# Crop-spraying multirotor drone, 10 L

**Who needs it**
- A regional plant-protection service buys by tender and lends the machines to villages. Many different crews will use them.
- They spray small plots that tractors can't reach and that are slow to treat with knapsacks.

**Goals**
- Carry 10 L (10 kg) of spray liquid.
- Empty a full tank in 5 minutes or less.
- Stay up for at least 8 minutes with a full tank.
- Stay controllable, and land, after any one motor fails with a full tank.

**Size and mass**
- In flight, fit in a circle of 2.0 m, so that it can lift off from a farm track.
- For transport, fit in 800 x 800 x 800 mm. Propellers and batteries may travel separately.
- One person readies and packs the airframe without tools, apart from the propellers.
- No more than 12 kg without batteries, propellers and liquid.

**Duty and environment**
- Take a level landing at 0.8 m/s with a full tank and no lasting bend.
- Leak nothing when a full machine tilts by 20 degrees.
- Work in air of up to 40 °C, in spray mist and dust, and be rinsed daily.
- Crews replace a broken arm or landing-gear tube with hand tools.

**Must work with**
- The service's battery packs: 6 cells, 16 Ah, 193 x 77 x 65 mm, 2 kg each.
- Its flat-fan spray tips, which pass 0.57 L/min each at 2.8 bar.

**Volume and price**
- 100 machines a year.
- A middle-priced product. Purchase price counts in the tender, and so does the cost of repairs.

**Maker**
- A small metalworking shop that assembles its own machines.
- It can't work carbon fibre, and has money for two moulds at most.

---

## What the machine must lift

The dry budget is 9.6 kg. Two packs add 4 kg, propellers 0.5 kg and liquid 10 kg, so take-off mass is 24.1 kg, or 236 N. The load cases are:

- hover, 236 N
- full thrust, about twice that
- one motor out
- landing, taken as four times the standing load: 4 x 59 = 236 N at each of four feet

One 6-cell pack would save 2 kg, but would have to give about 120 A in hover and would last about 6 minutes. Two in series give 44.4 V. Hover at 3,100 W then takes 70 A, and 80 % of 16 Ah lasts 11 minutes.

## How many rotors fit in 2 m

| Option | In the 2 m circle | One motor out |
|---|---|---|
| Four | largest propellers | control is lost |
| Six | 25 inch propellers fit | the opposite rotor must stand idle, and yaw can't be held apart from pitch |
| Eight | 19 inch propellers fit | balance remains possible |

Eight it is. The motors stand on a 1,334 mm circle, 510 mm apart. Propellers of 483 mm leave 28 mm between tips, and the whole machine spans 1,817 mm.

Each motor gives 29.6 N in hover, against 30 N at its rated 0.75 N m and 60 N at its 1.5 N m peak. After a failure, the three remaining rotors of the same sense can give 42, 35 and 42 N, and the other four 42, 42, 17 and 17 N. Lift, pitch, roll and yaw then balance with 18 N in hand on the hardest-worked motors. They run above their rating, so the machine must land at once.

## Arms that go down, not up

From pivot to the motor's far edge an arm is 467 + 32 = 499 mm. Folded up from a pivot at 524 mm, it would stand 1,023 mm high. Folded sideways, it would cross the next hinges, which are only 153 mm apart. Folded down, it ends at least 25 mm above the ground, beside the tank and legs. The price is long legs.

## A hinge that flight pushes shut

Peak thrust puts 60 N x 467 mm = 28 N m on a hinge, and I design for 29 N m. The arm root's two tails press on a ledge about 16.5 mm behind the pivot, with 1.8 kN. The latch therefore carries no thrust. Its 6 mm sprung pin holds only the arm's weight on the ground. Lifting the arm pushes the pin back by a ramp, and it snaps in at level. A knob is pulled to fold.

Four disc springs press a pad against the arm with 1.8 kN. At a friction of 0.3 the two washers hold 1.8 kN x 0.3 x (5.8 + 4.0 mm) = 5.3 N m, about twice the arm's weight moment, so an arm stays where it is left.

The milled clevis passes its moment to two plates as a pair of forces: 29 N m / 36 mm = 0.8 kN in each. That is why there are two thin plates 34 mm apart and not one thick one.

The arm is a 30 x 1 mm tube. Where the root's spigot ends, 60 N x 398 mm gives 37 MPa, and the tip bends by about 2 mm. Each end is bonded and riveted.

## Liquid under the middle, packs on top

The tank hangs under the frame's centre, so emptying it hardly shifts the balance. Its sump leads to a central outlet, and its filler reaches out behind the plates. The packs stand on the flat deck in straps. Satellite antennas with compasses stand on masts, 65 mm above the packs.

Three tips would need 5.8 minutes for 10 L; four need 4.4. The bought pump gives 3.5 L/min against 2.3 needed, and its switch opens at 6 bar. Hoses cross the hinges on the pivot's axis, 56 mm to the side, so folding only twists them. Leads pass over the pivot, under the root's hood, and run inside the tube.

Each arm is to have its own 30 A fuse on the board, not modelled yet, so that a short stops one rotor. There is no common fuse, because it could cut all lift. That leaves a short in the battery leads free to start a fire. The leads need a fuse at each pack that only a dead short blows, when lift is lost anyway. This need is missed, and the model has no such fuses. Before release they must be fitted, and for that their rating has to be worked out: well above the 200 A of full thrust, yet quick enough at the packs' short-circuit current to save the leads. They must also be able to break that current at 50 V.

## Legs as springs

Two bent hoops of 12 x 2 mm tube carry the skids. At 236 N per foot, the lever to the clamp's edge is 157 mm: 37.1 N m / 136 mm³ = 272 MPa, above the 240 MPa guaranteed for 6061-T6, before the crossbars help. Bolted crossbars tie the legs and carry the pump. They also stiffen the legs: stopping from 0.8 m/s at that load takes at least v²/4g = 16 mm of give, and even a free hoop gives only about 9 mm. So the blow is harder than I took it. The tied legs must be worked out for it, and the hoops strengthened if they yield.

## Materials and processes at 100 a year

| Pieces | Material | Process and what it asks |
|---|---|---|
| Two plates | 7075-T6, 2 mm | laser-cut; flat, no bends |
| Panels, pump rails | phenolic laminate | routed; rounded inner corners |
| Clevises, arm roots, pods, hoop clamps | 6061-T6 | milled, roots turned first; cutter radii inside |
| Posts, knobs, hubs, skid caps, stalks, mast bases | 6061-T6 | turned; round or hexagon stock |
| Arm tubes, skids, crossbars | 7075-T6 | sawn and drilled; straight |
| Hoops | 6061-T6 | bent; one radius |
| Latch pins | stainless 420 | turned, hardened, ground |
| Tees, collars, strainer | PA12 | printed; 0.3 mm play in the tube sockets |
| Pod covers | glass-filled nylon | injection moulded; draft, even walls |
| Tank | HDPE | rotationally moulded; large radii, 3 mm wall |

The two moulds go to the pod cover, needed 800 times a year, and to the tank, which can't sensibly be made without one.

Motors, speed controllers, pump, flow meter, nozzles, hose fittings, avionics, safety switch and plugs are bought. The speed controller sits under the pod's roof on soft thermal pads. The motor draws air past it through slots in the cover.

## Building and mending it

1. Hinges, posts and electrics go on the lower plate.
2. Hoops, tank, crossbars, pump and skids follow from below.
3. Finished arms are pinned on and plugged in.
4. Panels and upper plate close the frame; masts and hoses come last.

Skids and crossbars unbolt without opening the frame. A hoop's clamps lie over the tank, so skids, pump, crossbars and tank come off before it. An arm is replaced whole, but its plug lies between the plates, so the deck's 48 screws must come out first.

## Check against the brief

| Target | Verdict |
|---|---|
| 10 L, 10 kg | To be tested: the tank's slices add up to little over 10 L |
| Empty in 5 min | Met at 2.8 bar: 4.4 min; pressure at the tips to be tested |
| 8 min with full tank | To be tested: 11 min from estimated power |
| One motor out | Thrust suffices; control to be tested |
| 2.0 m circle | Met: 1.82 m |
| 800 mm cube | Met: 700 high; about 730 x 730 with every arm at 75 degrees, less when pushed right down |
| No tools for the airframe | Met; propellers need two screws each |
| 12 kg dry | Met on the 9.6 kg budget; pieces may bring it to 10.5 kg |
| Landing at 0.8 m/s | Not shown: the blow exceeds the load assumed; to be worked out, then tested |
| No leak at 20 degrees | Met at the cap: about 11 mbar of liquid, and its valve holds 50; the nozzles' anti-drip valves to be tested |
| 40 °C, mist, rinsing | To be tested, once the distribution board, plugs and avionics' sockets are sealed: water gets into the frame, which only drains |
| The service's packs and tips | Packs fit by size: each stands on edge in its own two straps. Left and right need opposite AS150 plugs, so the service must be asked what its packs have, and plugs that don't match must be changed; the tips' fit in the bought nozzle caps to be tested |
| Repair with hand tools | Met, but an arm or a hoop is slow |
| 100 a year, two moulds | Moulds met: pod cover and tank. The shop's hours for 3,200 milled clevises, roots, pods and clamp halves a year have to be worked out |
| Middle price | Not costed, nor are repairs; both sums are due before the tender |

Weak spots that stay open:

- At 10.5 kg dry, hover needs 30.7 N per motor, slightly over the rating. Pieces must get lighter, or the motor's maker must confirm that thrust at 40 °C.
- The disc springs are pressed by only 0.4 mm, so 0.1 mm of wear costs a quarter of the hinge friction. Crews must retighten the pivot nut; how often is to be tested.
- The landing gear has no dampers; the landing sum must show whether it needs them.
- There is no stop button. The radio disarms the motors, and the battery plugs isolate them. The buyer has yet to be asked if that is enough.

One more is only partly mended: plugs and filler lie inside the ring of propellers, where a motor that starts would hit whoever reaches in. So a red latching switch stands on the front end of the right pump rail, 0.4 m below the blades and 0.6 m in from their edge. The flight controller starts no motor until the switch is pressed in, and the status lamp shows which way it stands. A broken lead counts as off. Once the motors run, the controller ignores the switch, so it can't stop them in flight. Crews disarm by radio, release the switch, and only then reach for plugs and filler. The hand that presses or releases the switch still passes under the blades, while only the radio holds the motors off; that risk remains until the switch can be worked from outside the blades. Both settings have to be tested before release.

design.py (build123d, millimetres) builds the pieces and their assembly, and ends with product, the parts list, where each made piece names the folder of its shop programs. Its other words: bodies: what moves as one, the first standing still; joins: how the copies of a body hold; joints: a tree, each at 0 in the pose drawn; stops: copies that meet at the end of a range; springs: their two ends; cables: drawn only; order: each copy with the way it comes from, and how far; show: about six seconds of the product at work; carries: the load of its use; yearly: how many are made in a year; spec: the ratings, loads, sizes and flows of such a product; drives: what moves each axis; tools: tool points with their payload; balances: it walks, flies, swims or balances. Part 1 of 4:

FILE: design.py
"""Eight-rotor 10 L crop sprayer, folded for transport, without propellers and batteries."""
import functools
import math

from build123d import *


# Screw holes
M3_CLEAR, M4_CLEAR, M5_CLEAR = 3.4, 4.5, 5.5
TAP_DRILL = {3: 2.5, 4: 3.3, 5: 4.2, 6: 5.0}
LEAD_IN, SOCKET_PLAY, PRINT_PLAY = 0.5, 0.1, 0.3

PLATE_T, PANEL_T, FRAME_GAP, LOWER_Z = 2, 2.5, 34, 510
FLOOR_Z = LOWER_Z + PLATE_T
UPPER_Z = FLOOR_Z + FRAME_GAP
DECK_Z = UPPER_Z + PLATE_T
ARMS = 8
SECTOR = 360 / ARMS
SIDE_ANGLES = [k * SECTOR for k in range(ARMS)]
ARM_ANGLES = [a + SECTOR / 2 for a in SIDE_ANGLES]
FRONT = 270
CORNER_R, CORNER_HALF, EDGE_ROUND = 190, 22, 5
LOBE_R, LOBE_HALF, NOTCH_R, NOTCH_FROM, NOTCH_TO = 181, 19, 172, 27, 41
PANEL_R, PANEL_L, PANEL_PLAY = 166, 92, 0.1
TAB_AT, TAB_W, TAB_H, TAB_RELIEF, TAB_LEAD = 29, 12, 1.9, 1.4, 0.8
SLOT_L, SLOT_W = 13.8, 2.8
LAMP_X, LAMP_UP, LAMP_HOLE = 26, 6, 8
POST_FLATS, POST_THREAD, POST_DRILL, DECK_POST_R, DECK_POST_ANGLE, RIM_POST_R = 8, 9, 11.5, 105, 30, 156
DRAIN_D, INNER_DRAIN_Y, OUTER_DRAIN_R = 5.5, 36, 125  # let spray and wash water out of the frame
STRAP_W, STRAP_T, STRAP_Y, STRAP_IN, STRAP_OUT = 20, 1.5, 52, 4, 72  # each bay takes a 6-cell 16 Ah pack, 193 x 77 x 65, on its edge
STRAP_SLOT_L, STRAP_SLOT_W, BUCKLE_W, BUCKLE_T, BUCKLE_H, BUCKLE_ALONG = 20.6, 4, 25, 4, 11, 0.8
GROMMET_X, GROMMET_HOLE, GROMMET_BORE, GROMMET_D, GROMMET_LIP = 128, 22, 15, 27, 2  # the bare hole passes a plug beside a lead
PANEL_GROMMET_BORE, PANEL_GROMMET_D = 3, 10

# Fold hinge, from its pivot: x outward, z up
HINGE_R, PIVOT_H = 200, 12
PIVOT_Z = FLOOR_Z + PIVOT_H
FOLDS = [75.5, 89, 87.5, 79, 78.5, 76, 81.5, 77.5]  # degrees below level
FOLD_STOP, FOLD_ON_LEG = 90, 80.15
SIDE_ARMS = [0, 3, 4, 7]
KNOB_SIDES = [1, 1, -1, -1, 1, 1, -1, -1]
CLEVIS_BACK, CLEVIS_BROW, CHEEK_T, NOSE_R = -50, -10, 6, 8
EAR_OUT, EAR_T, EAR_ROUND, TAIL_X, TAIL_TOP, TAIL_R = 12.5, 5.5, 4, -21, 9.5, 1.5
EAR_IN = EAR_OUT - EAR_T
FRICTION_D, FRICTION_T, FRICTION_BORE = 2 * NOSE_R, 0.5, 5.2
FORK_PLAY, FLARE_L, FLARE_W = 0.4, 2, 0.8  # the arm lies against the latch's cheek, and the pressure pad takes up the play
CLEVIS_GAP = 2 * (EAR_OUT + FRICTION_T) + FORK_PLAY
CLEVIS_W = CLEVIS_GAP + 2 * CHEEK_T
CLEVIS_SCREW_X, CLEVIS_SCREW_Y = (-25, -44), (CLEVIS_GAP + CHEEK_T) / 2
CLEVIS_THREAD, CLEVIS_DRILL = 9, 11
LEDGE_BACK, LEDGE_FRONT, LEDGE_Z, INSIDE_R = -26, -13, 0, 3.5
PIVOT_D, PIVOT_PLAY, PIVOT_L, PIVOT_HEAD_D, PIVOT_HEAD_H, PIVOT_THREAD_L = 5, 0.04, 45, 9, 4, 8  # shoulder screw 5 x 45, M4
BUSH_D, BUSH_L, BUSH_SUNK, PIVOT_SPACER_D, PIVOT_SPACER_PLAY = 7, 8, 0.25, 10, 0.05
PRESSURE_W, PRESSURE_CORNER, PRESSURE_L, PRESSURE_PLAY = 10, 2.5, 7, 0.05
DISCS, DISC_D, DISC_BORE, DISC_T, DISC_H, DISC_LAND, NUT_WASHER_T = 4, 11, 5.3, 1.2, 1.45, 0.3, 1
PRESSURE_FROM = CLEVIS_GAP / 2 - FORK_PLAY
DISCS_FROM = PRESSURE_FROM + PRESSURE_L
DISCS_TO = DISCS_FROM + DISCS * DISC_H

# Latch, along its axis from the inner face of the cheek
LATCH_X, LATCH_Z, LATCH_D, LATCH_PLAY, LATCH_STROKE, LATCH_HOLE = -16, 11, 6, 0.05, 5.5, 6.2
GUIDE_D, GUIDE_PRESS, GUIDE_L, GUIDE_COLLAR_D, GUIDE_COLLAR_T = 9, 0.03, 17.5, 11, 1.5  # the seat is knurled
PIN_NOSE, PIN_TIP_D, PIN_BACK, STEM_D, STEM_HOLE, STEM_THREAD_L = -4.5, 2, 6, 3, 3.2, 5.5
RAMP_ANGLE, RAMP_L, RAMP_TO = 30, 5.5, -14  # a lifted arm's tail pushes the pin back by its cone, and the pin snaps in at level
RAMP_SLOPE = math.tan(math.radians(RAMP_ANGLE))
SPRING_D, SPRING_WIRE, SPRING_L, SPRING_FREE, SPRING_COILS, SPRING_BORE = 4.5, 0.4, 10.5, 14.5, 7, 5
KNOB_D, KNOB_BORE, KNOB_FROM, KNOB_TO = 12, 9.3, 9, 21.5

# Knuckle: round about the pivot, just inside the latch pin, and closed over the leads
KNUCKLE_R = math.hypot(LATCH_X, LATCH_Z) - LATCH_HOLE / 2
KNUCKLE_ROUND, ROUND_TO, RUN_OUT_R = 6, 40, 1  # its edges are rounded to so many degrees behind the top
HOOD_X, ARCH_Z, LEAD_OVER = -7, 6, 10  # the hood's edge, the arch under it, and the leads' height over the pivot

AXIS_UP, ARM_L = 5, 467
TUBE_D, TUBE_WALL, TUBE_L = 30, 1, 398
COLLAR_D, COLLAR_L, COLLAR_FROM = 34, 15, PIVOT_H + PLATE_T
TUBE_FROM = COLLAR_FROM + COLLAR_L
GLUE_LINE = 0.1  # epoxy; the tube is bonded and riveted at each end
SPIGOT_D, SPIGOT_L, SPIGOT_BORE, ROOT_WALL, WIRE_WAY = TUBE_D - 2 * (TUBE_WALL + GLUE_LINE), 40, 24, 5, 14
SPIGOT_TO, ROOT_FLOOR = TUBE_FROM + SPIGOT_L, COLLAR_FROM + ROOT_WALL
ROOT_RIVET_X = (TUBE_FROM + 10, SPIGOT_TO - 10)  # on the underside
RIVET_D, RIVET_HOLE, RIVET_HEAD_D, RIVET_HEAD_H, RIVET_BULB_D, RIVET_BULB_H = 3.2, 3.3, 6.5, 0.9, 4.6, 2.5  # blind rivets ISO 15983, as set
LINER_WALL, LINER_FLANGE, LINER_FINGER, BARB_H, BARB_L = 0.7, 1, 4, 0.4, 1.2  # snap bushes that keep the leads off the metal

# Motor pod, from where the motor's axis crosses the tube's
MOTOR_D, POD_TOP, POD_BOTTOM, POD_WALL, POD_ROOF = 64, 12, -4, 2.5, 3
NECK_X, NECK_HALF, SLEEVE_D, POD_SLEEVE_X = -40, 18.5, 33, -66
POD_RIVET_X = -46  # one above and one below
STEP_X, SLEEVE_BLEND, NOSE_ABOVE, NOSE_BELOW = -33, 4.5, 12.5, -11  # the sleeve runs on into the pod, and slopes down to these heights at the step
POD_BORE, POD_BORE_X = 30.3, TUBE_FROM + TUBE_L - ARM_L  # for drawn tube of 30 +/-0.1, with a glue line
POD_FLOOR_X, POD_FLOOR_D, POD_WAY, POD_WAY_Z = -35, 20, 10, 2.5  # the leads' way into the pod
BOSS_CIRCLE, BOSS_R, POCKET_ROUND, BOSS_THREAD, BOSS_DRILL = 52, 4.5, 4.5, 7, 9
FOOT_CIRCLE, SINK_D, CLIP_HOLE, PHASE_HOLE = 32, 6.8, 15, 14
COVER_H, COVER_WALL, COVER_ROUND, COVER_CORNER, COVER_DRAFT, COVER_INSET = 4, 2, 3, 5, 2, 0.3
COVER_BACK = STEP_X + 1  # leaves room for the gate's vestige
COVER_SEAT, COVER_SEAT_D, COVER_BOSS_D, COVER_PAD_D, COVER_PAD_T = 2.2, 6.4, 10, 16, 3
INLET_R, INLET_L, INLET_W, INLET_PITCH = 19.5, 11, 2.5, 5  # the bell draws air through these, past the speed controller and the windings
RIB_T, BED_Y, BED_L, CLEAT_L, CLEAT_H = 1.5, 12, 24, 12, 2  # ribs under the speed controller and beside a stalk's flats
SPUR_L, SPUR_H, SPUR_PLAY, SPUR_TAPER, SPUR_ROOT = 3, 1.5, 0.15, 10, 1.2  # locate the cover in the pod's well
COVER_Z = POD_BOTTOM - COVER_H
ESC_L, ESC_W, ESC_H, ESC_X, ESC_Z = 30, 32, 8, 10.5, -0.6
ESC_BACK, ESC_MIDDLE = ESC_X - ESC_L / 2, ESC_Z + ESC_H / 2
GAP_PAD_L, GAP_PAD_W, GAP_PAD_T, GAP_PAD_Y = 26, 8, 2, 11  # the cover squeezes two by a fifth between the speed controller and the pod's roof
PHASE_PLUG_L, PHASE_PLUG_W, PHASE_NOSE_L, PHASE_PITCH, MR30_NOSE = 8, 12.4, 5, 3.5, 10.8

# Motor, from its foot
SKIRT_H, SKIRT_WALL, BASE_T, WINDOW_D, WINDOW_R = 10.5, 1.5, 4, 12, 22.5
STATOR_D, STATOR_H, STATOR_Z, STATOR_BORE, STATOR_SEAT_D, SLOTS, POLES = 55, 15, 12, 20, 24, 24, 28
SHAFT_D, SHAFT_END, TOWER_H, CLIP_D, PILOT_D, PILOT_H, PILOT_FIT = 8, -2.5, 29, 12, 6, 3, 0.05
BELL_Z, BELL_SHOULDER, BELL_TOP, BELL_TOP_D, BELL_BORE = 11, 36, 42, 48, 60
MAGNET_D, MAGNET_H, AIR_GAP = 61, 17, 0.3
VENTS, VENT_D, VENT_Z = 16, 4.5, 32.5
HUB_D, HUB_H, HUB_CIRCLE, HUB_SEAT, HUB_SEAT_D, HUB_RECESS = 27, 9, 15, 5, 6, 3.5
PROPELLER_PILOT_D, PROPELLER_PILOT_H, PROPELLER_CIRCLE = 4, 2.5, 12  # the seat of 18 to 20 inch carbon propellers: bore 4, two M3 12 apart

SKID_X, SKID_L, GEAR_D, SKID_WALL, HOOP_WALL = 248, 520, 12, 1.5, 2
SLEEVE_OD, SKID_SLEEVE_L = 22, 101
SKID_Z, SKID_SLEEVE_WALL = SLEEVE_OD / 2, (SLEEVE_OD - GEAR_D - SOCKET_PLAY) / 2
CAP_D, CAP_L, CAP_NOSE_D, CAP_NOSE_L, CAP_BORE_L = 21, 12, 14, 11, 18
HOOP_Y, HOOP_Z, HOOP_BEND, SPLAY, LEG_GAP = 125, 498, 50, 9, 8.5
HOOP_CLAMP_X, CLAMP_L, CLAMP_W, CLAMP_SPAN, CLAMP_GAP, CLAMP_SEAT, CLAMP_SEAT_D = 85, 30, 12, 20, 0.5, 8, 6.5  # screwed into posts, so that both plates carry
CLAMP_H = LOWER_Z - HOOP_Z
TEE_HALF, TEE_UP, TEE_R, TEE_BOSS_D, TEE_BOSS_H = 15, 30, 8.8, 8, 10
TEE_SCREW, TEE_LUG_D, TEE_LUG_T, TEE_SEAT, TEE_POCKET, TEE_SLIT, TEE_SLIT_FROM = (11, 23), 10, 6, 3.5, 5.5 + PRINT_PLAY, 3, 10  # the pocket holds an M3 nut, and the slit is still open when the collar grips
BAR_D, BAR_WALL, BAR_Z, BAR_OFFSET, BAR_L = 10, 1, 166, 15, 442
BAR_Y = HOOP_Y - BAR_OFFSET
CROSS_WALL, CROSS_H, CROSS_GAP, CROSS_SCREW_X, CROSS_LUG_T, CROSS_LUG_D = 3, 22, 1, 11, 5, 9
CROSS_MOUTH, CROSS_FLOOR, CROSS_NUT_Y = 9, 9, 23.5  # a crossbar's socket, from the bolt through it
CROSS_Z = BAR_Z + CROSS_SCREW_X * math.sin(math.radians(SPLAY))
RAIL_X, RAIL_W, RAIL_L = 36, 24, 250
RAIL_NOSE, SAFETY_Y, SAFETY_HOLE = 27, -140, 12.3  # both rails are cut alike and reach out in front, where the right one carries the safety switch
SAFETY_D, SAFETY_L, SAFETY_THREAD_L, SAFETY_FLANGE_D, SAFETY_BUTTON_D, SAFETY_UP, SAFETY_NUT, SAFETY_NUT_T, SAFETY_BEND = 12, 20, 12, 16, 9, 6, 14, 2, 9
SADDLE_W, SADDLE_H, SADDLE_SCREW_Y, SADDLE_SEAT, SADDLE_SLIT = 12, 8, 8.5, 3, 2.5
RAIL_Z = BAR_Z + SADDLE_H

# Tank; z from the ground
TANK_W, TANK_L, TANK_CORNER, TANK_WALL = 332, 290, 75, 3
TANK_TOP, TANK_PARTING, TANK_SHOULDER, TANK_BLEND = 482, 467, 14, 3
SUMP = [(398, 5, 5, 70), (389, 8, 8, 68), (382, 16, 15, 66), (374, 34, 30, 62), (332, 136, 115, 26)]  # z, inset in x, inset in y, corner
FLANGE_W, FLANGE_Y, FLANGE_Z, FLANGE_CORNER, FLANGE_ROUND = 144, 170, 462, 16, 5
GUSSET_W, GUSSET_Y, GUSSET_KNEE, GUSSET_FOOT, GUSSET_ROUND = 56, 163, 446, 402, 6
SNOUT_W, FILLER_Y, SNOUT_TIP, SNOUT_FOOT, SNOUT_ROUND = 84, 220, 448, 404, 8
NECK_D, NECK_H, NECK_PITCH, FILLER_HOLE, FILLER_THREAD_L = 56, 20, 3, 50, 12
NECK_BORE, NECK_FLANGE_D, NECK_FLANGE_T, NECK_RELIEF_D, NECK_TOP = 46, 64, 3, 52, TANK_TOP + NECK_H
RIM_SEAT_D, RIM_SEAT_H, GASKET_T, GASKET_ROOM = 49, 1.6, 2, 1.6
BREATHER_D, BREATHER_T, BREATHER_LIP, BILL_D, BILL_L, BILL_WALL = 9, 2, 1, 6, 9, 0.6  # the cap's valve lets air in, and keeps the liquid in when the nose is up
CROWN_W, CROWN_L, CROWN_H, CROWN_CORNER = 220, 190, 6, 40  # stiffens the top
HANGER_X, HANGER_Y, HANGER_D, WASHER_T = 56, 155, 14, 1.2
HANGER_SPIGOT_D, HANGER_HOLE, HANGER_THREAD, HANGER_DRILL = 8, 10, 10.5, 13  # the bolts tighten on the spigots
HANGER_L, HANGER_SPIGOT_L = LOWER_Z - TANK_TOP, TANK_TOP - FLANGE_Z
OUTLET_D, OUTLET_H, OUTLET_HOLE, G_QUARTER, G_PITCH = 24, 9, 17, 13.16, 1.337
PILOT_L, PILOT_PLAY = 2.5, 0.2  # of the spin-welded fittings
OUTLET_Z = SUMP[-1][0] - OUTLET_H
STRAINER_D, STRAINER_H, STRAINER_WALL, STRAINER_TAPER = 43, 32, 1.5, 3
STRAINER_SLOT, STRAINER_SLOTS, STRAINER_BAND, AIR_NOTCH, AIR_NOTCHES = 1, 24, 3, 5, 6  # the tank's air leaves round the basket and by the notches in its rim

# Spray line
PUMP_Z, PUMP_AXIS, PUMP_FEET_Y, PUMP_FOOT_H, PUMP_PORT_X, PUMP_PORT_Y = RAIL_Z + PANEL_T, 33, (-24, 30), 8, 52, 50
NOZZLE_ARMS, PORT_SIDES, VALVE_TURNS = [1, 2, 4, 7], [1, -1, -1, 1], [-90, 90, 0, 0]
STALK_NECK_D, STALK_NECK_L, STALK_HEX, STALK_L, STALK_SPIGOT_D, STALK_SPIGOT_L = 12, 17, 20, 34, 10, 8
STALK_BORE, STALK_BORE_TO, STALK_THREAD, STALK_DRILL, STALK_RELIEF_D, STALK_RELIEF_W = 4, -22, 9.5, 12, 8.4, 2
PORT_DOWN, PORT_FLAT, PORT_THREAD, STALK_FLATS, STALK_FLAT_L = 25.5, STALK_HEX / 2, 6.5, 9, 2.5
NOZZLE_L, NOZZLE_D, NOZZLE_NUT, NOZZLE_NUT_L, NOZZLE_COLLAR_D = 47, 15, 17, 6, 20
VALVE_DOWN, VALVE_ANGLE, VALVE_NECK_D, VALVE_WEB = 7, 45, 14, 2.5
VALVE_CAP_D, VALVE_CAP_FROM, VALVE_CAP_TO, VALVE_STUB_D, VALVE_L, VALVE_RIBS = 26, 29, 41, 12, 51, 10
NOZZLE_CAP_D, NOZZLE_CAP_L, NOZZLE_SKIRT, NOZZLE_DOME, NOZZLE_TIP_D, NOZZLE_RIBS, WING_R = 26, 24, 2, 11, 13, 8, 20
GRIP_H, GRIP_W = 0.7, 2  # ribs of both caps
NOZZLE_PORT_L, NOZZLE_GASKET_T = STALK_SPIGOT_L + 1, 1.25
HOSE_D, SUCTION_D, HOSE_WALL, PUSH_IN = 8, 10, 1.5, 12
HOSE_DOWN = (TUBE_D + HOSE_D) / 2
HOSE_BEND, LOOP_OUT = 27, 56  # a hose crosses its hinge on the pivot's axis, this far to the side, so that folding only twists it
TIES = [(1, 320), (2, 320), (4, 105), (4, 325), (7, 105), (7, 325)]  # arm, place along it
TIE_W, TIE_T, TIE_ROOM, TIE_HEAD, TIE_STUB = 4, 1.2, 0.4, 4, 7
LEG_TIE_Z, BAR_TIE_X = (245, 370), (80, 165)
HOSE_BESIDE, HOSE_BEHIND, HOSE_UNDER, LOOM_BEHIND, LOOM_D = 10.5, 9, 3.5, 10.5, 7.5  # hoses and leads, from the axis of leg or crossbar
METER_AT = (124, 0, 252)
TEES_X, TEES_Y, TEES_Z, MAIN_TEE_Y = -16, BAR_Y - 16, BAR_Z - 5, -42
NOZZLE_ELBOW, TANK_ELBOW = (6, 4.5, HOSE_D, 11, 21), (G_QUARTER, 8, SUCTION_D, 16, 24)  # thread, its length, hose, rise, reach
HOSE_TEE_REACH, METER_REACH = 20, 28
PUMP_FRONT, PUMP_JOINT, HEAD_L, HEAD_SEAT, HEAD_THREAD = -42, 26, 40, 34, 8
SWITCH_H, SWITCH_L, SWITCH_DRAFT = 34, 26, 4
PUMP_LEAD_X, PUMP_LEAD_Z, PUMP_LEAD_BEND, SWITCH_FEED_X = 3.3, PUMP_AXIS - 16, 9, 8  # the red lead runs under the pump to its pressure switch and back

MAST_X, MAST_Y, MAST_D, MAST_L = 118, -85, 5, 128
MAST_FOOT_D, MAST_FOOT_T, MAST_BOSS_D, MAST_BOSS_H, MAST_SOCKET, MAST_SCREWS = 28, 3, 11, 26, 16, 20
TRAY_D, TRAY_T, TRAY_BOSS_D, TRAY_BOSS_H, TRAY_SOCKET = 34, 2, 10, 10, 8
MAST_Z = DECK_Z + MAST_BOSS_H - MAST_SOCKET
TRAY_Z = MAST_Z + MAST_L - TRAY_SOCKET
PUCK_D, PUCK_H, BOOT_D, BOOT_L, BOOT_Z, BOOT_DROOP = 62, 10, 5, 5, 4, 30
PUCK_Z = TRAY_Z + TRAY_BOSS_H + TRAY_T

# Distribution board and avionics
BOARD_D, BOARD_HOLE, BOARD_T, BOARD_SPACER, BOARD_SCREW_R, BOARD_SCREW_HOLE = 160, 96, 2, 5, 70, 3.2
BOARD_Z = FLOOR_Z + BOARD_SPACER
SOCKET_R, SOCKET_H, SOCKET_PITCH, SOCKET_PIN_HOLE, ARM_PLUG_L, XT30_NOSE = 72, 5.2, 5, 1.9, 14, 8.8
FEED_R, FEED_PITCH = 75, 4.6
TERMINAL_X, TERMINAL_W, TERMINAL_H, TERMINAL_PINS, TERMINAL_PITCH, TERMINAL_HOLE, TERMINAL_BITE = 66, 13, 8, 4, 2.54, 1.5, 0.04
UNITS_Y, REAR_UNIT_X, UNIT_SOCKET_Y = 101, 14, 89  # their sockets look up, and are plugged before the upper plate goes on
FC_L, FC_W, FC_H = 70, 48, 16
PMU_L, REAR_UNIT_L, UNIT_W, UNIT_H, UNIT_SOCKET_DEPTH = 54, 26, 34, 12, 2
WHIP_X, WHIP_Y, WHIP_HOLE, WHIP_GROMMET_D = 150, 20, 8, 10  # the plates screen the receiver, so its two aerials leave through the lower one
WHIP_D, WHIP_BEND, WHIP_OUT, WHIP_END_Z = 2, 12, 190, 390  # they hang beside the tank, between the legs
PLUG_L, PLUG_CUP, LEAD_D, LEAD_BEND = 32, 14, 6.5, 21
LUG_T, WAVE_T, BARREL_D, BARREL_FROM, BARREL_TO, BARREL_CUP, BARREL_UP = 1, 0.5, 8, 7, 17, 8, 4.2  # ring lugs
LUG_Z = BOARD_Z + BOARD_T + TERMINAL_H
LEAD_Z = LUG_Z + BARREL_UP
ANCHOR_X, ANCHOR_FOOT, ANCHOR_PITCH, BRIDGE_W, BRIDGE_T = 97, 3, 18, 8, 2.5
ANCHOR_H = LEAD_Z - LEAD_D / 2 - FLOOR_Z

BOTTOM = (Align.CENTER, Align.CENTER, Align.MIN)
TOP = (Align.CENTER, Align.CENTER, Align.MAX)


def polar(radius, angle, across=0):
    """The point at that radius and angle, moved sideways by across."""
    c, s = math.cos(math.radians(angle)), math.sin(math.radians(angle))
    return (radius * c - across * s, radius * s + across * c)


def tangent(point, radius, side):
    """Where a line from the point touches a circle about the origin."""
    turn = math.degrees(math.acos(radius / math.hypot(*point)))
    return polar(radius, math.degrees(math.atan2(point[1], point[0])) + side * turn)


def corners(x, y):
    return [(x, y), (-x, y), (-x, -y), (x, -y)]


def leg_x(z):
    """How far out a leg's axis lies at that height."""
    return SKID_X - (z - SKID_Z) * math.tan(math.radians(SPLAY))


def outline(points, plane=Plane.XY):
    """A face through (x, y) or (x, y, corner radius), anticlockwise."""
    with BuildSketch(plane) as sketch:
        Polygon(*[p[:2] for p in points], align=None)
        for radius in sorted({p[2] for p in points if len(p) == 3}):
            places = [p[:2] for p in points if p[2:] == (radius,)]
            fillet([v for v in sketch.vertices() if any(math.dist((v.X, v.Y), p) < 1e-4 for p in places)], radius)
    return sketch.sketch


def half_section(points):
    """The half section of a round piece through (r, z) or (r, z, chamfer)."""
    with BuildSketch(Plane.XZ) as sketch:
        Polygon(*[p[:2] for p in points], align=None)
        for r, z, size in (p for p in points if len(p) == 3):
            chamfer(sketch.vertices().sort_by_distance((r, z, 0))[0], size)
    return sketch.sketch


def tapped(d, thread, drill):
    """A blind tapped hole, down from z = 0."""
    with BuildPart() as hole:
        Cylinder(d / 2, thread, align=TOP)
        Cylinder(TAP_DRILL[d] / 2, drill, align=TOP)
    return hole.part


def plain_ring(d, bore, length):
    """A washer, spacer or bush that stands on z = 0."""
    with BuildPart() as ring:
        Cylinder(d / 2, length, align=BOTTOM)
        Hole(bore / 2)
    return ring.part


DECK_POSTS = corners(*polar(DECK_POST_R, DECK_POST_ANGLE))
DRAINS = [(0, s * INNER_DRAIN_Y) for s in (-1, 1)] + [polar(OUTER_DRAIN_R, a) for a in SIDE_ANGLES[1::2]]
RIM_POSTS = [polar(RIM_POST_R, a) for a in SIDE_ANGLES[::2]]
CLEVIS_SCREWS = [(x, s * CLEVIS_SCREW_Y) for x in CLEVIS_SCREW_X for s in (-1, 1)]
HINGE_SCREWS = [polar(HINGE_R + x, a, y) for a in ARM_ANGLES for x, y in CLEVIS_SCREWS]
PANEL_SLOTS = [(*polar(PANEL_R, a, s * TAB_AT), a + 90) for a in SIDE_ANGLES for s in (-1, 1)]
STRAP_SLOTS = corners(STRAP_IN, STRAP_Y) + corners(STRAP_OUT, STRAP_Y)
HOOP_CLAMPS = corners(HOOP_CLAMP_X, HOOP_Y)
HOOP_SCREWS = [(x, y + s * CLAMP_SPAN / 2) for x, y in HOOP_CLAMPS for s in (-1, 1)]
HANGERS = corners(HANGER_X, HANGER_Y)
BOARD_SCREWS = [polar(BOARD_SCREW_R, a) for a in SIDE_ANGLES[1::2]]
MASTS = [(s * MAST_X, MAST_Y) for s in (-1, 1)]
MAST_HOLES = [(x + s * MAST_SCREWS / 2, y) for x, y in MASTS for s in (-1, 1)]
TERMINALS = [(s * TERMINAL_X, -LEAD_D / 2) for s in (-1, 1)]
TERMINAL_GRID = [(at.position.X, at.position.Y) for at in GridLocations(TERMINAL_PITCH, TERMINAL_PITCH, TERMINAL_PINS, TERMINAL_PINS)]
ANCHORS = [(s * ANCHOR_X, 0) for s in (-1, 1)]
ANCHOR_SCREWS = [(x + s * ANCHOR_PITCH / 2, y) for x, y in ANCHORS for s in (-1, 1)]
BAR_BOLT_X = leg_x(CROSS_Z) - CROSS_SCREW_X * math.cos(math.radians(SPLAY))
RAIL_HOLES = [s * (BAR_Y + SADDLE_SCREW_Y) for s in (-1, 1)]
GROMMETS = [(s * GROMMET_X, 0) for s in (-1, 1)]
WHIPS = [(s * WHIP_X, WHIP_Y) for s in (-1, 1)]
COVER_SCREWS = [polar(BOSS_CIRCLE / 2, a) for a in (60, 120, 240, 300)]
FOOT_SCREWS = [polar(FOOT_CIRCLE / 2, a) for a in (45, 135, 225, 315)]
*AIR_WINDOWS, PHASE_WINDOW = WINDOWS = [polar(WINDOW_R, a) for a in (-90, 0, 90, 180)]
HUB_SCREWS = [(s * HUB_CIRCLE / 2, 0) for s in (-1, 1)]
PROPELLER_SCREWS = [(0, s * PROPELLER_CIRCLE / 2) for s in (-1, 1)]


# ---- Centre frame

@functools.cache
def plate_outline():
    """An octagon with a land at each hinge, and finger notches beside the latch knobs."""
    points = []
    for a in SIDE_ANGLES:
        half = [(NOTCH_R, NOTCH_TO), (NOTCH_R, NOTCH_FROM), (LOBE_R, LOBE_HALF)]
        points += [polar(r, a, -t) for r, t in half] + [polar(r, a, t) for r, t in half[::-1]]
        points += [polar(CORNER_R, a + SECTOR / 2, s * CORNER_HALF) for s in (-1, 1)]
    return outline([(*p, EDGE_ROUND) for p in points])


def make_lower_plate():
    with BuildPart() as plate:
        extrude(plate_outline(), PLATE_T)
        with BuildSketch():
            with Locations(*HINGE_SCREWS, *DECK_POSTS, *RIM_POSTS, *HOOP_SCREWS, *BOARD_SCREWS, *ANCHOR_SCREWS):
                Circle(M3_CLEAR / 2)
            with Locations(*HANGERS):
                Circle(M5_CLEAR / 2)
            with Locations(*DRAINS):
                Circle(DRAIN_D / 2)
            with Locations(GROMMETS[1]):  # for the leads of pump and flow meter
                Circle(GROMMET_HOLE / 2)
            with Locations(*WHIPS):
                Circle(WHIP_HOLE / 2)
            with Locations(*[Location((x, y), a) for x, y, a in PANEL_SLOTS]):
                SlotOverall(SLOT_L, SLOT_W)
        extrude(amount=PLATE_T, mode=Mode.SUBTRACT)
    return plate.part


def make_upper_plate():
    """One flat deck; the packs stand on it, in straps that pass through its slots."""
    with BuildPart() as plate:
        extrude(plate_outline(), PLATE_T)
        with BuildSketch():
            with Locations(*HINGE_SCREWS, *DECK_POSTS, *RIM_POSTS, *HOOP_SCREWS, *MAST_HOLES):
                Circle(M3_CLEAR / 2)
            with Locations(*GROMMETS):
                Circle(GROMMET_HOLE / 2)
            with Locations(*STRAP_SLOTS):
                SlotOverall(STRAP_SLOT_L, STRAP_SLOT_W, rotation=90)
            with Locations(*[Location((x, y), a) for x, y, a in PANEL_SLOTS]):
                SlotOverall(SLOT_L, SLOT_W)
        extrude(amount=PLATE_T, mode=Mode.SUBTRACT)
    return plate.part


def panel_outline():
    """A wall with two bevelled tabs on each long edge, relieved for the router at their roots."""
    high, near, far, deep = (FRAME_GAP - PANEL_PLAY) / 2, TAB_W / 2, TAB_W / 2 + 2 * TAB_RELIEF + 0.4, TAB_RELIEF + 0.1
    half = [(far, -high), (far, deep - high, TAB_RELIEF), (near, deep - high, TAB_RELIEF), (near, TAB_LEAD - high - TAB_H), (near - TAB_LEAD, -high - TAB_H)]
    edge = [(-PANEL_L / 2, -high)]
    for x in (-TAB_AT, TAB_AT):
        edge += [(x - u, *rest) for u, *rest in half] + [(x + u, *rest) for u, *rest in half[::-1]]
    edge.append((PANEL_L / 2, -high))
    return outline(edge + [(-x, -y, *radius) for x, y, *radius in edge])


def make_side_panel():
    with BuildPart() as panel:
        extrude(panel_outline(), PANEL_T)
    return panel.part


def make_front_panel():
    """With a hole for the lead of the lamp or of an antenna."""
    with BuildPart() as panel:
        extrude(panel_outline(), PANEL_T)
        with Locations((LAMP_X, LAMP_UP, PANEL_T)):
            Hole(LAMP_HOLE / 2)
    return panel.part


def make_spacer_post():
    with BuildPart() as post:
        with BuildSketch():
            RegularPolygon(POST_FLATS / 2, 6, major_radius=False)
        extrude(amount=FRAME_GAP)
        with Locations(Pos(0, 0, FRAME_GAP), Rot(180, 0, 0)):
            add(tapped(3, POST_THREAD, POST_DRILL), mode=Mode.SUBTRACT)
    return post.part


def make_tank_post():
    with BuildPart() as post:
        revolve(half_section([(0, -HANGER_SPIGOT_L), (HANGER_SPIGOT_D / 2, -HANGER_SPIGOT_L, 0.3), (HANGER_SPIGOT_D / 2, 0), (HANGER_D / 2, 0, LEAD_IN), (HANGER_D / 2, HANGER_L, LEAD_IN), (0, HANGER_L)]))
        with Locations(Pos(0, 0, HANGER_L), Pos(0, 0, -HANGER_SPIGOT_L) * Rot(180, 0, 0)):
            add(tapped(5, HANGER_THREAD, HANGER_DRILL), mode=Mode.SUBTRACT)
    return post.part


# ---- Fold hinge and latch

def cheek_outline(plane=Plane.XY):
    foot, brow = (CLEVIS_BROW, -PIVOT_H), (CLEVIS_BROW, FRAME_GAP - PIVOT_H)
    low, high = tangent(foot, NOSE_R, 1), tangent(brow, NOSE_R, -1)
    with BuildSketch(plane) as cheek:
        with BuildLine():
            Polyline(high, brow, (CLEVIS_BACK, brow[1]), (CLEVIS_BACK, foot[1]), foot, low)
            ThreePointArc(low, (NOSE_R, 0), high)
        make_face()
    return cheek.sketch


def pressure_outline(play, plane=Plane.XY):
    with BuildSketch(plane) as square:
        RectangleRounded(PRESSURE_W - play, PRESSURE_W - play, PRESSURE_CORNER)
    return square.sketch


def make_clevis():
    with BuildPart() as clevis:
        extrude(cheek_outline(Plane.XZ), CLEVIS_W / 2, both=True)
        # Open between the cheeks, but for the ledge that takes the thrust
        with BuildSketch(Plane.XY.offset(-PIVOT_H)):
            with Locations((LEDGE_FRONT + 20, 0), (LEDGE_BACK - 20, 0)):
                RectangleRounded(40, CLEVIS_GAP, INSIDE_R)
        extrude(amount=FRAME_GAP, mode=Mode.SUBTRACT)
        with Locations((0, 0, LEDGE_Z)):
            Box(-4 * CLEVIS_BACK, CLEVIS_GAP, FRAME_GAP, align=BOTTOM, mode=Mode.SUBTRACT)
        # The noses flare, to lead the arm in
        flare = [(NOSE_R - FLARE_L, CLEVIS_GAP / 2), (NOSE_R, CLEVIS_GAP / 2 + FLARE_W)]
        extrude(outline([(x, -y) for x, y in flare] + flare[::-1]), NOSE_R, both=True, mode=Mode.SUBTRACT)
        # Pivot and latch in one cheek, the pressure pad's window in the other
        with BuildSketch(Plane.XZ):
            Circle(PIVOT_D / 2)
            with Locations((LATCH_X, LATCH_Z)):
                Circle(GUIDE_D / 2)
        extrude(amount=-CLEVIS_W, mode=Mode.SUBTRACT)
        extrude(pressure_outline(0, Plane.XZ), CLEVIS_W, mode=Mode.SUBTRACT)
        with Locations(*[Pos(x, y, FRAME_GAP - PIVOT_H) for x, y in CLEVIS_SCREWS], *[Pos(x, y, -PIVOT_H) * Rot(180, 0, 0) for x, y in CLEVIS_SCREWS]):
            add(tapped(3, CLEVIS_THREAD, CLEVIS_DRILL), mode=Mode.SUBTRACT)
    return clevis.part


def make_clevis_left():
    with BuildPart() as clevis:
        add(make_clevis())
        mirror(about=Plane.XZ, mode=Mode.REPLACE)
    return clevis.part


# Ends of the latch pin's seat in the tail
SEAT_FRONT = polar(KNUCKLE_R, math.degrees(math.atan2(LATCH_Z, LATCH_X)))
SEAT_BACK = (LATCH_X - math.sqrt((LATCH_HOLE / 2) ** 2 - (LATCH_Z - TAIL_TOP) ** 2), TAIL_TOP)


def ear_outline(plane=Plane.XY):
    """The knuckle from the side. Level, its tail lies between the clevis's ledge and the latch pin."""
    rounds = {(TAIL_X, TAIL_TOP): TAIL_R, (TAIL_X, LEDGE_Z): 1, (-NOSE_R, LEDGE_Z): INSIDE_R, (-NOSE_R, -NOSE_R): EAR_ROUND}
    with BuildSketch(plane) as ear:
        with BuildLine():
            Polyline(SEAT_BACK, *rounds, (COLLAR_FROM, -NOSE_R), (COLLAR_FROM, KNUCKLE_R), (0, KNUCKLE_R))
            RadiusArc((0, KNUCKLE_R), SEAT_FRONT, -KNUCKLE_R)
            RadiusArc(SEAT_FRONT, SEAT_BACK, LATCH_HOLE / 2)
        make_face()
        for corner, radius in rounds.items():
            fillet(ear.vertices().sort_by_distance(corner)[0], radius)
    return ear.sketch


def knuckle_rounding():
    """What rounds one edge of the knuckle: along the top, over the brow, and running out before the latch's seat."""
    y, z, end = EAR_OUT - KNUCKLE_ROUND, KNUCKLE_R - KNUCKLE_ROUND, Rot(0, -ROUND_TO, 0)
    with BuildSketch(Plane.YZ) as corner:
        with BuildLine():
            Polyline((y, KNUCKLE_R), (y, KNUCKLE_R + RUN_OUT_R), (EAR_OUT + 1, KNUCKLE_R + RUN_OUT_R), (EAR_OUT + 1, z), (EAR_OUT, z))
            RadiusArc((EAR_OUT, z), (y, KNUCKLE_R), -KNUCKLE_ROUND)
        make_face()
    with BuildPart() as rounding:
        extrude(corner.sketch, COLLAR_FROM, dir=(1, 0, 0))
        revolve(corner.sketch, Axis((0, 0, 0), (0, -1, 0)), ROUND_TO)
        revolve(end * corner.sketch, Axis((end * Pos(0, 0, KNUCKLE_R + RUN_OUT_R)).position, (0, 1, 0)), 120)
    return rounding.part


def root_profile():
    """Collar and spigot, along z."""
    return half_section([(WIRE_WAY / 2, COLLAR_FROM), (COLLAR_D / 2, COLLAR_FROM), (COLLAR_D / 2, TUBE_FROM, 1), (SPIGOT_D / 2, TUBE_FROM), (SPIGOT_D / 2, SPIGOT_TO, 0.8),
                         (SPIGOT_BORE / 2, SPIGOT_TO), (SPIGOT_BORE / 2, ROOT_FLOOR), (WIRE_WAY / 2, ROOT_FLOOR)])


def make_arm_root():
    along = Plane.YZ.shift_origin((0, 0, AXIS_UP))
    with BuildPart() as root:
        extrude(ear_outline(Plane.XZ), EAR_OUT, both=True)
        rounding = knuckle_rounding()
        add([rounding, rounding.mirror(Plane.XZ)], mode=Mode.SUBTRACT)
        with Locations(along):
            Cylinder(COLLAR_D / 2, 2 * SPIGOT_TO, mode=Mode.INTERSECT)
        # Between the ears: an arch over the leads, and open behind the hood
        with BuildSketch(Plane.YZ.offset(COLLAR_FROM)):
            with Locations((0, ARCH_Z - COLLAR_D / 2)):
                SlotCenterToCenter(COLLAR_D, 2 * EAR_IN, rotation=90)
        extrude(amount=TAIL_X - COLLAR_FROM, mode=Mode.SUBTRACT)
        with Locations((HOOD_X, 0, 0)):
            Box(COLLAR_D, 2 * EAR_IN, 2 * COLLAR_D, align=(Align.MAX, Align.CENTER, Align.CENTER), mode=Mode.SUBTRACT)
        revolve(along * root_profile(), Axis((0, 0, AXIS_UP), (1, 0, 0)))
        # Seats for the bushes
        Cylinder(BUSH_D / 2, 2 * EAR_OUT, rotation=(90, 0, 0), mode=Mode.SUBTRACT)
        # A ramp for the latch on each tail, so that the root suits either clevis
        with BuildSketch(Plane.YZ.offset(TAIL_X)):
            Polygon((EAR_OUT - RAMP_L * RAMP_SLOPE, LEDGE_Z), (EAR_OUT, LEDGE_Z), (EAR_OUT, LEDGE_Z + RAMP_L), align=None)
            mirror(about=Plane.YZ)
        extrude(amount=RAMP_TO - TAIL_X, dir=(1, 0, 0), mode=Mode.SUBTRACT)
        with Locations(*[(x, 0, AXIS_UP) for x in ROOT_RIVET_X]):
            Cylinder(RIVET_HOLE / 2, TUBE_D, align=TOP, mode=Mode.SUBTRACT)
    return root.part


def make_pivot_pin():
    r, end = (PIVOT_D - PIVOT_PLAY) / 2, -PIVOT_L - PIVOT_THREAD_L
    with BuildPart() as pin:
        revolve(half_section([(0, end), (2, end, LEAD_IN), (2, -PIVOT_L), (r, -PIVOT_L, 0.3), (r, 0), (PIVOT_HEAD_D / 2, 0), (PIVOT_HEAD_D / 2, PIVOT_HEAD_H, LEAD_IN), (0, PIVOT_HEAD_H)]))
        with BuildSketch(Plane.XY.offset(PIVOT_HEAD_H)):
            RegularPolygon(1.25, 6, major_radius=False)
        extrude(amount=-2.5, mode=Mode.SUBTRACT)
    return pin.part


def make_pivot_bush():
    return plain_ring(BUSH_D + 0.03, PIVOT_D, BUSH_L)


def make_friction_washer():
    return plain_ring(FRICTION_D, FRICTION_BORE, FRICTION_T)


def make_pivot_spacer():
    """Sits on the bushes' ends between the ears, and keeps the springs from bending them."""
    return plain_ring(PIVOT_SPACER_D, BUSH_D + SOCKET_PLAY, 2 * EAR_IN - PIVOT_SPACER_PLAY)


def make_pressure_pad():
    """Slides in the cheek's window without turning, and carries the pivot there."""
    with BuildPart() as pad:
        extrude(pressure_outline(PRESSURE_PLAY), PRESSURE_L)
        chamfer(pad.edges().group_by(Axis.Z)[0], 0.3)
        Hole(PIVOT_D / 2)
    return pad.part


def make_disc_springs():
    """In pairs, rim to rim, as they are pressed."""
    bore, rim, cone = DISC_BORE / 2, DISC_D / 2, DISC_H - DISC_T
    with BuildPart() as springs:
        for k in range(DISCS):
            foot, way = (k + k % 2) * DISC_H, (-1) ** k
            revolve(half_section([(r, foot + way * z) for r, z in ((bore, 0), (bore + DISC_LAND, 0), (rim, cone), (rim, DISC_H), (rim - DISC_LAND, DISC_H), (bore, DISC_T))[::way]]))
    return springs.part


def make_latch_guide():
    seat, stop, floor = (GUIDE_D + GUIDE_PRESS) / 2, PIN_BACK + LATCH_STROKE, PIN_BACK + SPRING_L
    with BuildPart() as guide:
        revolve(half_section([(LATCH_D / 2, 0), (seat, 0, LEAD_IN), (seat, CHEEK_T), (GUIDE_COLLAR_D / 2, CHEEK_T), (GUIDE_COLLAR_D / 2, CHEEK_T + GUIDE_COLLAR_T),
                              (GUIDE_D / 2, CHEEK_T + GUIDE_COLLAR_T), (GUIDE_D / 2, GUIDE_L, LEAD_IN), (STEM_HOLE / 2, GUIDE_L), (STEM_HOLE / 2, floor),
                              (SPRING_BORE / 2, floor), (SPRING_BORE / 2, stop), (LATCH_D / 2, stop)]))
    return guide.part


def make_latch_pin(stock=0):
    """stock: what is left on the body for grinding."""
    r = (LATCH_D - LATCH_PLAY) / 2 + stock
    with BuildPart() as pin:
        revolve(half_section([(0, PIN_NOSE), (PIN_TIP_D / 2, PIN_NOSE), (r, PIN_NOSE + (r - PIN_TIP_D / 2) * RAMP_SLOPE), (r, PIN_BACK), (STEM_D / 2, PIN_BACK), (STEM_D / 2, KNOB_TO, 0.4), (0, KNOB_TO)]))
    return pin.part


def make_latch_spring():
    return plain_ring(SPRING_D, SPRING_D - 2 * SPRING_WIRE, SPRING_L)


def make_latch_knob():
    with BuildPart() as knob:
        revolve(half_section([(KNOB_BORE / 2, KNOB_FROM), (KNOB_D / 2, KNOB_FROM, 0.3), (KNOB_D / 2, KNOB_TO, 1), (STEM_D / 2, KNOB_TO), (STEM_D / 2, GUIDE_L), (KNOB_BORE / 2, GUIDE_L)]))
    return knob.part


# ---- Arm

TUBE_HOLES = [(x - TUBE_FROM, -1) for x in ROOT_RIVET_X] + [(ARM_L + POD_RIVET_X - TUBE_FROM, s) for s in (-1, 1)]  # place along it, below or above


def make_arm_tube():
    with BuildPart() as tube:
        with BuildSketch(Plane.YZ):
            Circle(TUBE_D / 2)
            Circle(TUBE_D / 2 - TUBE_WALL, mode=Mode.SUBTRACT)
        extrude(amount=TUBE_L)
        with Locations(*[(x, 0, s * TUBE_D / 2) for x, s in TUBE_HOLES]):
            Cylinder(RIVET_HOLE / 2, TUBE_D, mode=Mode.SUBTRACT)
    return tube.part


def make_rivet(outside, inside):
    """A blind rivet as set through round walls of these diameters; its head bears at z = 0."""
    shank, bulb = RIVET_D / 2, RIVET_BULB_D / 2
    grip = outside / 2 - math.sqrt((inside / 2) ** 2 - bulb ** 2)
    with BuildPart() as rivet:
        with BuildSketch(Plane.XZ):
            with BuildLine():
                Polyline((shank / 2, RIVET_HEAD_H), (shank / 2, 0), (0, 0), (0, -grip - RIVET_BULB_H), (shank, -grip - RIVET_BULB_H), (bulb, -grip - RIVET_BULB_H / 2), (bulb, -grip),
                         (shank, -grip), (shank, 0), (RIVET_HEAD_D / 2, 0))
                RadiusArc((shank / 2, RIVET_HEAD_H), (RIVET_HEAD_D / 2, 0), RIVET_HEAD_D)
            make_face()
        revolve()
    return rivet.part


def make_lead_bush(hole, wall):
    """Two barbed fingers snap behind a wall of that thickness."""
    bore, seat, flange, end = hole / 2 - LINER_WALL, hole / 2 - 0.05, hole / 2 + LINER_FLANGE, -wall - BARB_L
    with BuildPart() as bush:
        revolve(half_section([(seat, end), (hole / 2 + BARB_H, -wall - 0.1), (seat, -wall - 0.1)]))
        Box(2 * hole, LINER_FINGER, -2 * end, mode=Mode.INTERSECT)
        revolve(half_section([(bore, end), (seat, end), (seat, 0), (flange, 0), (flange, LINER_FLANGE), (bore, LINER_FLANGE, 0.4)]))
        with GridLocations(0, LINER_FINGER + 0.6, 1, 2):
            Box(2 * hole, 0.6, -end, align=TOP, mode=Mode.SUBTRACT)
    return bush.part


def teardrop(inset=0, corner=0, plane=Plane.XY, back=NECK_X):
    """The pod in plan: the motor's circle, drawn out toward the neck as far as back."""
    left, right = tangent((NECK_X, NECK_HALF), MOTOR_D / 2, -1), tangent((NECK_X, -NECK_HALF), MOTOR_D / 2, 1)
    half = NECK_HALF + (left[1] - NECK_HALF) * (back - NECK_X) / (left[0] - NECK_X)
    with BuildSketch(plane) as drop:
        with BuildLine():
            Polyline(left, (back, half), (back, -half), right)
            ThreePointArc(right, (MOTOR_D / 2, 0), left)
        make_face()
        if inset:
            offset(amount=-inset, kind=Kind.INTERSECTION)
        if corner:
            fillet(drop.vertices().group_by(Axis.X)[0], corner)
    return drop.sketch


def pod_section(half, plane=Plane.XY):
    """The sleeve where it blends into the pod's shoulders, which are half wide to each side."""
    with BuildSketch(plane) as section:
        Circle(SLEEVE_D / 2)
        with Locations((0, COVER_Z)):
            Rectangle(2 * half, POD_TOP - COVER_Z, align=(Align.CENTER, Align.MIN))
        fillet([v for v in section.vertices() if abs(v.X) < SLEEVE_D / 2 - 1], SLEEVE_BLEND)
    return section.sketch


def pod_pocket(plane=Plane.XY):
    with BuildSketch(plane) as pocket:
        add(teardrop(POD_WALL + POCKET_ROUND, back=STEP_X))
        with Locations(*COVER_SCREWS):
            Circle(BOSS_R + POCKET_ROUND, mode=Mode.SUBTRACT)
        offset(amount=POCKET_ROUND)
    return pocket.sketch

def make_motor_pod():
    bore, reach = POD_BORE / 2, SLEEVE_D / 2
    with BuildPart() as pod:
        extrude(teardrop(plane=Plane.XY.offset(COVER_Z)), POD_TOP - COVER_Z, dir=(0, 0, 1))
        extrude(pod_section(NECK_HALF, Plane.YZ.offset(NECK_X)), STEP_X - NECK_X, dir=(1, 0, 0))
        with BuildSketch(Plane.YZ.offset(POD_SLEEVE_X)):
            Circle(SLEEVE_D / 2)
        extrude(amount=NECK_X - POD_SLEEVE_X)
        # The sleeve's sloped nose, above and below
        with BuildSketch(Plane.XZ):
            for z, s in ((NOSE_ABOVE, 1), (NOSE_BELOW, -1)):
                Polygon(*[(STEP_X, z), (STEP_X, z + s * reach), (STEP_X - reach, z + s * reach)][::s], align=None)
        extrude(amount=SLEEVE_D, both=True, mode=Mode.SUBTRACT)
        # Step for the cover, and the well
        with Locations((STEP_X, 0, POD_BOTTOM)):
            Box(2 * MOTOR_D, 2 * MOTOR_D, COVER_H, align=(Align.MIN, Align.CENTER, Align.MAX), mode=Mode.SUBTRACT)
        extrude(pod_pocket(Plane.XY.offset(POD_BOTTOM)), POD_TOP - POD_ROOF - POD_BOTTOM, dir=(0, 0, 1), mode=Mode.SUBTRACT)
        # The tube's socket with its rivets, and the way for the leads
        socket = [(0, POD_SLEEVE_X), (bore + LEAD_IN, POD_SLEEVE_X), (bore, POD_SLEEVE_X + LEAD_IN), (bore, POD_BORE_X), (POD_FLOOR_D / 2, POD_BORE_X), (POD_FLOOR_D / 2, POD_FLOOR_X), (0, POD_FLOOR_X)]
        revolve(Plane.YZ * half_section(socket), Axis.X, mode=Mode.SUBTRACT)
        with Locations((POD_RIVET_X, 0, 0)):
            Hole(RIVET_HOLE / 2)
        with Locations((STEP_X, 0, POD_WAY_Z)):
            Cylinder(POD_WAY / 2, 4 * POD_WALL, rotation=(0, 90, 0), mode=Mode.SUBTRACT)
        # Roof: the motor's foot (four M3 on a 32 circle), its clip, its leads and its cooling air
        with Locations(*[Pos(x, y, POD_TOP - POD_ROOF) * Rot(180, 0, 0) for x, y in FOOT_SCREWS]):
            CounterSinkHole(M3_CLEAR / 2, SINK_D / 2, POD_ROOF, 90)
        with BuildSketch(Plane.XY.offset(POD_TOP)):
            Circle(CLIP_HOLE / 2)
            with Locations(PHASE_WINDOW):
                Circle(PHASE_HOLE / 2)
            with Locations(*AIR_WINDOWS):
                Circle(WINDOW_D / 2)
        extrude(amount=-POD_ROOF, mode=Mode.SUBTRACT)
        with Locations(*[Pos(x, y, POD_BOTTOM) * Rot(180, 0, 0) for x, y in COVER_SCREWS]):
            add(tapped(3, BOSS_THREAD, BOSS_DRILL), mode=Mode.SUBTRACT)
    return pod.part


def cover_body(wall=0):
    """The cover's outside, or with a wall the room in it; its rim lies at z = 0."""
    with BuildPart() as body:
        extrude(teardrop(COVER_INSET + wall, COVER_CORNER - wall, back=COVER_BACK - COVER_INSET), COVER_H - wall, dir=(0, 0, -1), taper=COVER_DRAFT)
        fillet(body.edges().group_by(Axis.Z)[0], COVER_ROUND - wall)
    return body.part


def cover_room():
    with BuildPart() as room:
        add(cover_body(COVER_WALL))
        with BuildSketch():
            with Locations(*COVER_SCREWS):
                Circle(COVER_BOSS_D / 2)
        extrude(amount=-COVER_H, taper=-1, mode=Mode.SUBTRACT)
        with Locations((0, 0, COVER_PAD_T - COVER_H)):
            Cone(COVER_PAD_D / 2 + COVER_PAD_T, COVER_PAD_D / 2, COVER_PAD_T, align=TOP, mode=Mode.SUBTRACT)
    return room.part


def make_pod_cover():
    with BuildPart() as cover:
        add(cover_body())
        add(cover_room(), mode=Mode.SUBTRACT)
        with Locations(*[(x, y, -COVER_SEAT) for x, y in COVER_SCREWS]):
            Hole(M3_CLEAR / 2)
            Cone(COVER_SEAT_D / 2 + 0.1, COVER_SEAT_D / 2, COVER_H, align=TOP, mode=Mode.SUBTRACT)
        Hole(M5_CLEAR / 2)  # for a nozzle stalk's screw
        # Air inlets, which drain it too
        with BuildSketch():
            with PolarLocations(INLET_R, 4):
                with GridLocations(0, INLET_PITCH, 1, 3):
                    SlotOverall(INLET_L, INLET_W)
        extrude(amount=-COVER_H, mode=Mode.SUBTRACT)
        # Bed of the speed controller
        with BuildSketch(Plane.XY.offset(COVER_WALL - COVER_H)):
            with Locations((ESC_X, -BED_Y), (ESC_X, BED_Y)):
                SlotOverall(BED_L, RIB_T)
        extrude(amount=ESC_Z - COVER_Z - COVER_WALL, taper=1)
        # Spurs just inside the well's wall, each on a rib that runs into the cover's own
        spurs = [Location(polar(MOTOR_D / 2 - POD_WALL - SPUR_PLAY - SPUR_L, a), a) for a in (-90, 0, 90)]
        spurs += [Location((STEP_X + POD_WALL + SPUR_PLAY + SPUR_L, s * BED_Y), 180) for s in (-1, 1)]
        for length, height, taper in ((SPUR_L + SPUR_ROOT, COVER_WALL - COVER_H, -1), (SPUR_L, SPUR_H, SPUR_TAPER)):
            with BuildSketch():
                with Locations(*spurs):
                    SlotOverall(length, RIB_T, align=(Align.MIN, Align.CENTER))
            extrude(amount=height, taper=taper)
        # Cleats that keep a stalk from turning
        with BuildSketch(Plane.XY.offset(-COVER_H)):
            with GridLocations(0, STALK_FLATS + 2 * SOCKET_PLAY + RIB_T, 1, 2):
                SlotOverall(CLEAT_L, RIB_T)
        extrude(amount=-CLEAT_H, taper=2)
    return cover.part


# ---- Motor: bought whole and balanced; its two preloaded bearings are left undrawn

def make_motor_base():
    bore, tower = (SHAFT_D + PILOT_FIT) / 2, STATOR_BORE / 2
    with BuildPart() as base:
        revolve(half_section([(bore, 0), (MOTOR_D / 2, 0, LEAD_IN), (MOTOR_D / 2, SKIRT_H), (MOTOR_D / 2 - SKIRT_WALL, SKIRT_H), (MOTOR_D / 2 - SKIRT_WALL, BASE_T),
                              (STATOR_SEAT_D / 2, BASE_T), (STATOR_SEAT_D / 2, STATOR_Z), (tower, STATOR_Z), (tower, TOWER_H, LEAD_IN), (bore, TOWER_H)]))
        with BuildSketch():
            with Locations(*WINDOWS):
                Circle(WINDOW_D / 2)
            with Locations(*FOOT_SCREWS):
                Circle(1.5)
        extrude(amount=BASE_T, mode=Mode.SUBTRACT)
    return base.part


def make_motor_bell():
    pilot = (PILOT_D - PILOT_FIT) / 2
    with BuildPart() as bell:
        revolve(half_section([(MAGNET_D / 2, BELL_Z, 0.3), (MOTOR_D / 2, BELL_Z, 0.3), (MOTOR_D / 2, BELL_SHOULDER), (BELL_TOP_D / 2, BELL_TOP), (0, BELL_TOP),
                              (0, BELL_SHOULDER), (BELL_BORE / 2, BELL_SHOULDER), (BELL_BORE / 2, BELL_Z + MAGNET_H), (MAGNET_D / 2, BELL_Z + MAGNET_H)]))
        # Shaft, with its clip below and the hub's pilot above
        revolve(half_section([(0, SHAFT_END), (CLIP_D / 2, SHAFT_END, LEAD_IN), (CLIP_D / 2, 0), (SHAFT_D / 2, 0), (SHAFT_D / 2, TOWER_H), (CLIP_D / 2, TOWER_H), (CLIP_D / 2, BELL_TOP),
                              (pilot, BELL_TOP), (pilot, BELL_TOP + PILOT_H, LEAD_IN), (0, BELL_TOP + PILOT_H)]))
        with Locations((0, 0, VENT_Z)):
            with PolarLocations(MOTOR_D / 2, VENTS):
                Cylinder(VENT_D / 2, 8, rotation=(0, 90, 0), mode=Mode.SUBTRACT)
        with Locations(*[(x, y, BELL_TOP) for x, y in HUB_SCREWS]):
            Hole(1.5, BELL_TOP - BELL_SHOULDER)
    return bell.part


def make_hub():
    pilot, top = (PROPELLER_PILOT_D - PILOT_FIT) / 2, HUB_H + PROPELLER_PILOT_H
    with BuildPart() as hub:
        revolve(half_section([(PILOT_D / 2, 0), (HUB_D / 2, 0, 0.3), (HUB_D / 2, HUB_H, 1), (pilot, HUB_H), (pilot, top, LEAD_IN), (0, top), (0, HUB_RECESS), (PILOT_D / 2, HUB_RECESS)]))
        with Locations(*[(x, y, HUB_H) for x, y in HUB_SCREWS]):
            CounterBoreHole(M3_CLEAR / 2, HUB_SEAT_D / 2, HUB_H - HUB_SEAT)
        with Locations(*PROPELLER_SCREWS):
            Hole(1.5)
    return hub.part


def make_stator():
    with BuildPart() as stator:
        with BuildSketch():
            Circle(STATOR_D / 2)
            Circle(STATOR_D / 2 - 1.5, mode=Mode.SUBTRACT)
            with PolarLocations(STATOR_D / 2, SLOTS, 180 / SLOTS):
                Rectangle(5, 1.6, mode=Mode.SUBTRACT)
            with PolarLocations(21, SLOTS):
                Rectangle(12, 2.4)
            Circle(16)
            Circle(STATOR_BORE / 2, mode=Mode.SUBTRACT)
        extrude(amount=STATOR_H)
        with Locations((0, 0, STATOR_H / 2)):
            with PolarLocations(21.2, SLOTS):  # coils
                Box(8.4, 4.2, STATOR_H + 5)
    return stator.part


def make_magnet_ring():
    bore = STATOR_D / 2 + AIR_GAP
    with BuildPart() as ring:
        with BuildSketch():
            Circle(MAGNET_D / 2)
            Circle(bore, mode=Mode.SUBTRACT)
            with PolarLocations(bore, POLES):
                Rectangle(3, 1.2, mode=Mode.SUBTRACT)
        extrude(amount=MAGNET_H)
    return ring.part


# ---- Landing gear

def hoop_path():
    foot = SKID_Z + LEG_GAP * math.cos(math.radians(SPLAY))
    with BuildLine(Plane.XZ) as path:
        FilletPolyline((leg_x(foot), foot), (leg_x(HOOP_Z), HOOP_Z), (-leg_x(HOOP_Z), HOOP_Z), (-leg_x(foot), foot), radius=HOOP_BEND)
    return path.wire()


def make_leg_hoop():
    path = hoop_path()
    with BuildPart() as hoop:
        with BuildSketch(Plane(path @ 0, z_dir=path % 0)):
            Circle(GEAR_D / 2)
            Circle(GEAR_D / 2 - HOOP_WALL, mode=Mode.SUBTRACT)
        sweep(path=path)
    return hoop.part


def make_hoop_saddle():
    """The clamp's upper half, whose flat back carries the plate under two posts; the tube lies along x through the origin."""
    with BuildPart() as saddle:
        with Locations((0, 0, CLAMP_H)):
            Box(CLAMP_W, CLAMP_L, CLAMP_H - CLAMP_GAP / 2, align=TOP)
        Cylinder(GEAR_D / 2, CLAMP_W, rotation=(0, 90, 0), mode=Mode.SUBTRACT)
        with GridLocations(0, CLAMP_SPAN, 1, 2):
            Hole(M3_CLEAR / 2)
    return saddle.part


def make_hoop_clamp():
    """The lower half, with seats for the screws' heads."""
    with BuildPart() as clamp:
        add(make_hoop_saddle())
        with Locations(*[(0, s * CLAMP_SPAN / 2, CLAMP_H) for s in (-1, 1)]):
            Hole(CLAMP_SEAT_D / 2, CLAMP_SEAT)
    return clamp.part


def straight_tube(d, wall, length):
    with BuildPart() as tube:
        with BuildSketch(Plane.YZ):
            Circle(d / 2)
            Circle(d / 2 - wall, mode=Mode.SUBTRACT)
        extrude(amount=length / 2, both=True)
    return tube.part


def make_skid():
    with BuildPart() as skid:
        add(straight_tube(GEAR_D, SKID_WALL, SKID_L))
        with Locations((-HOOP_Y, 0), (HOOP_Y, 0)):
            Cylinder(M3_CLEAR / 2, 2 * GEAR_D, mode=Mode.SUBTRACT)
    return skid.part


def make_skid_sleeve():
    return straight_tube(SLEEVE_OD, SKID_SLEEVE_WALL, SKID_SLEEVE_L)
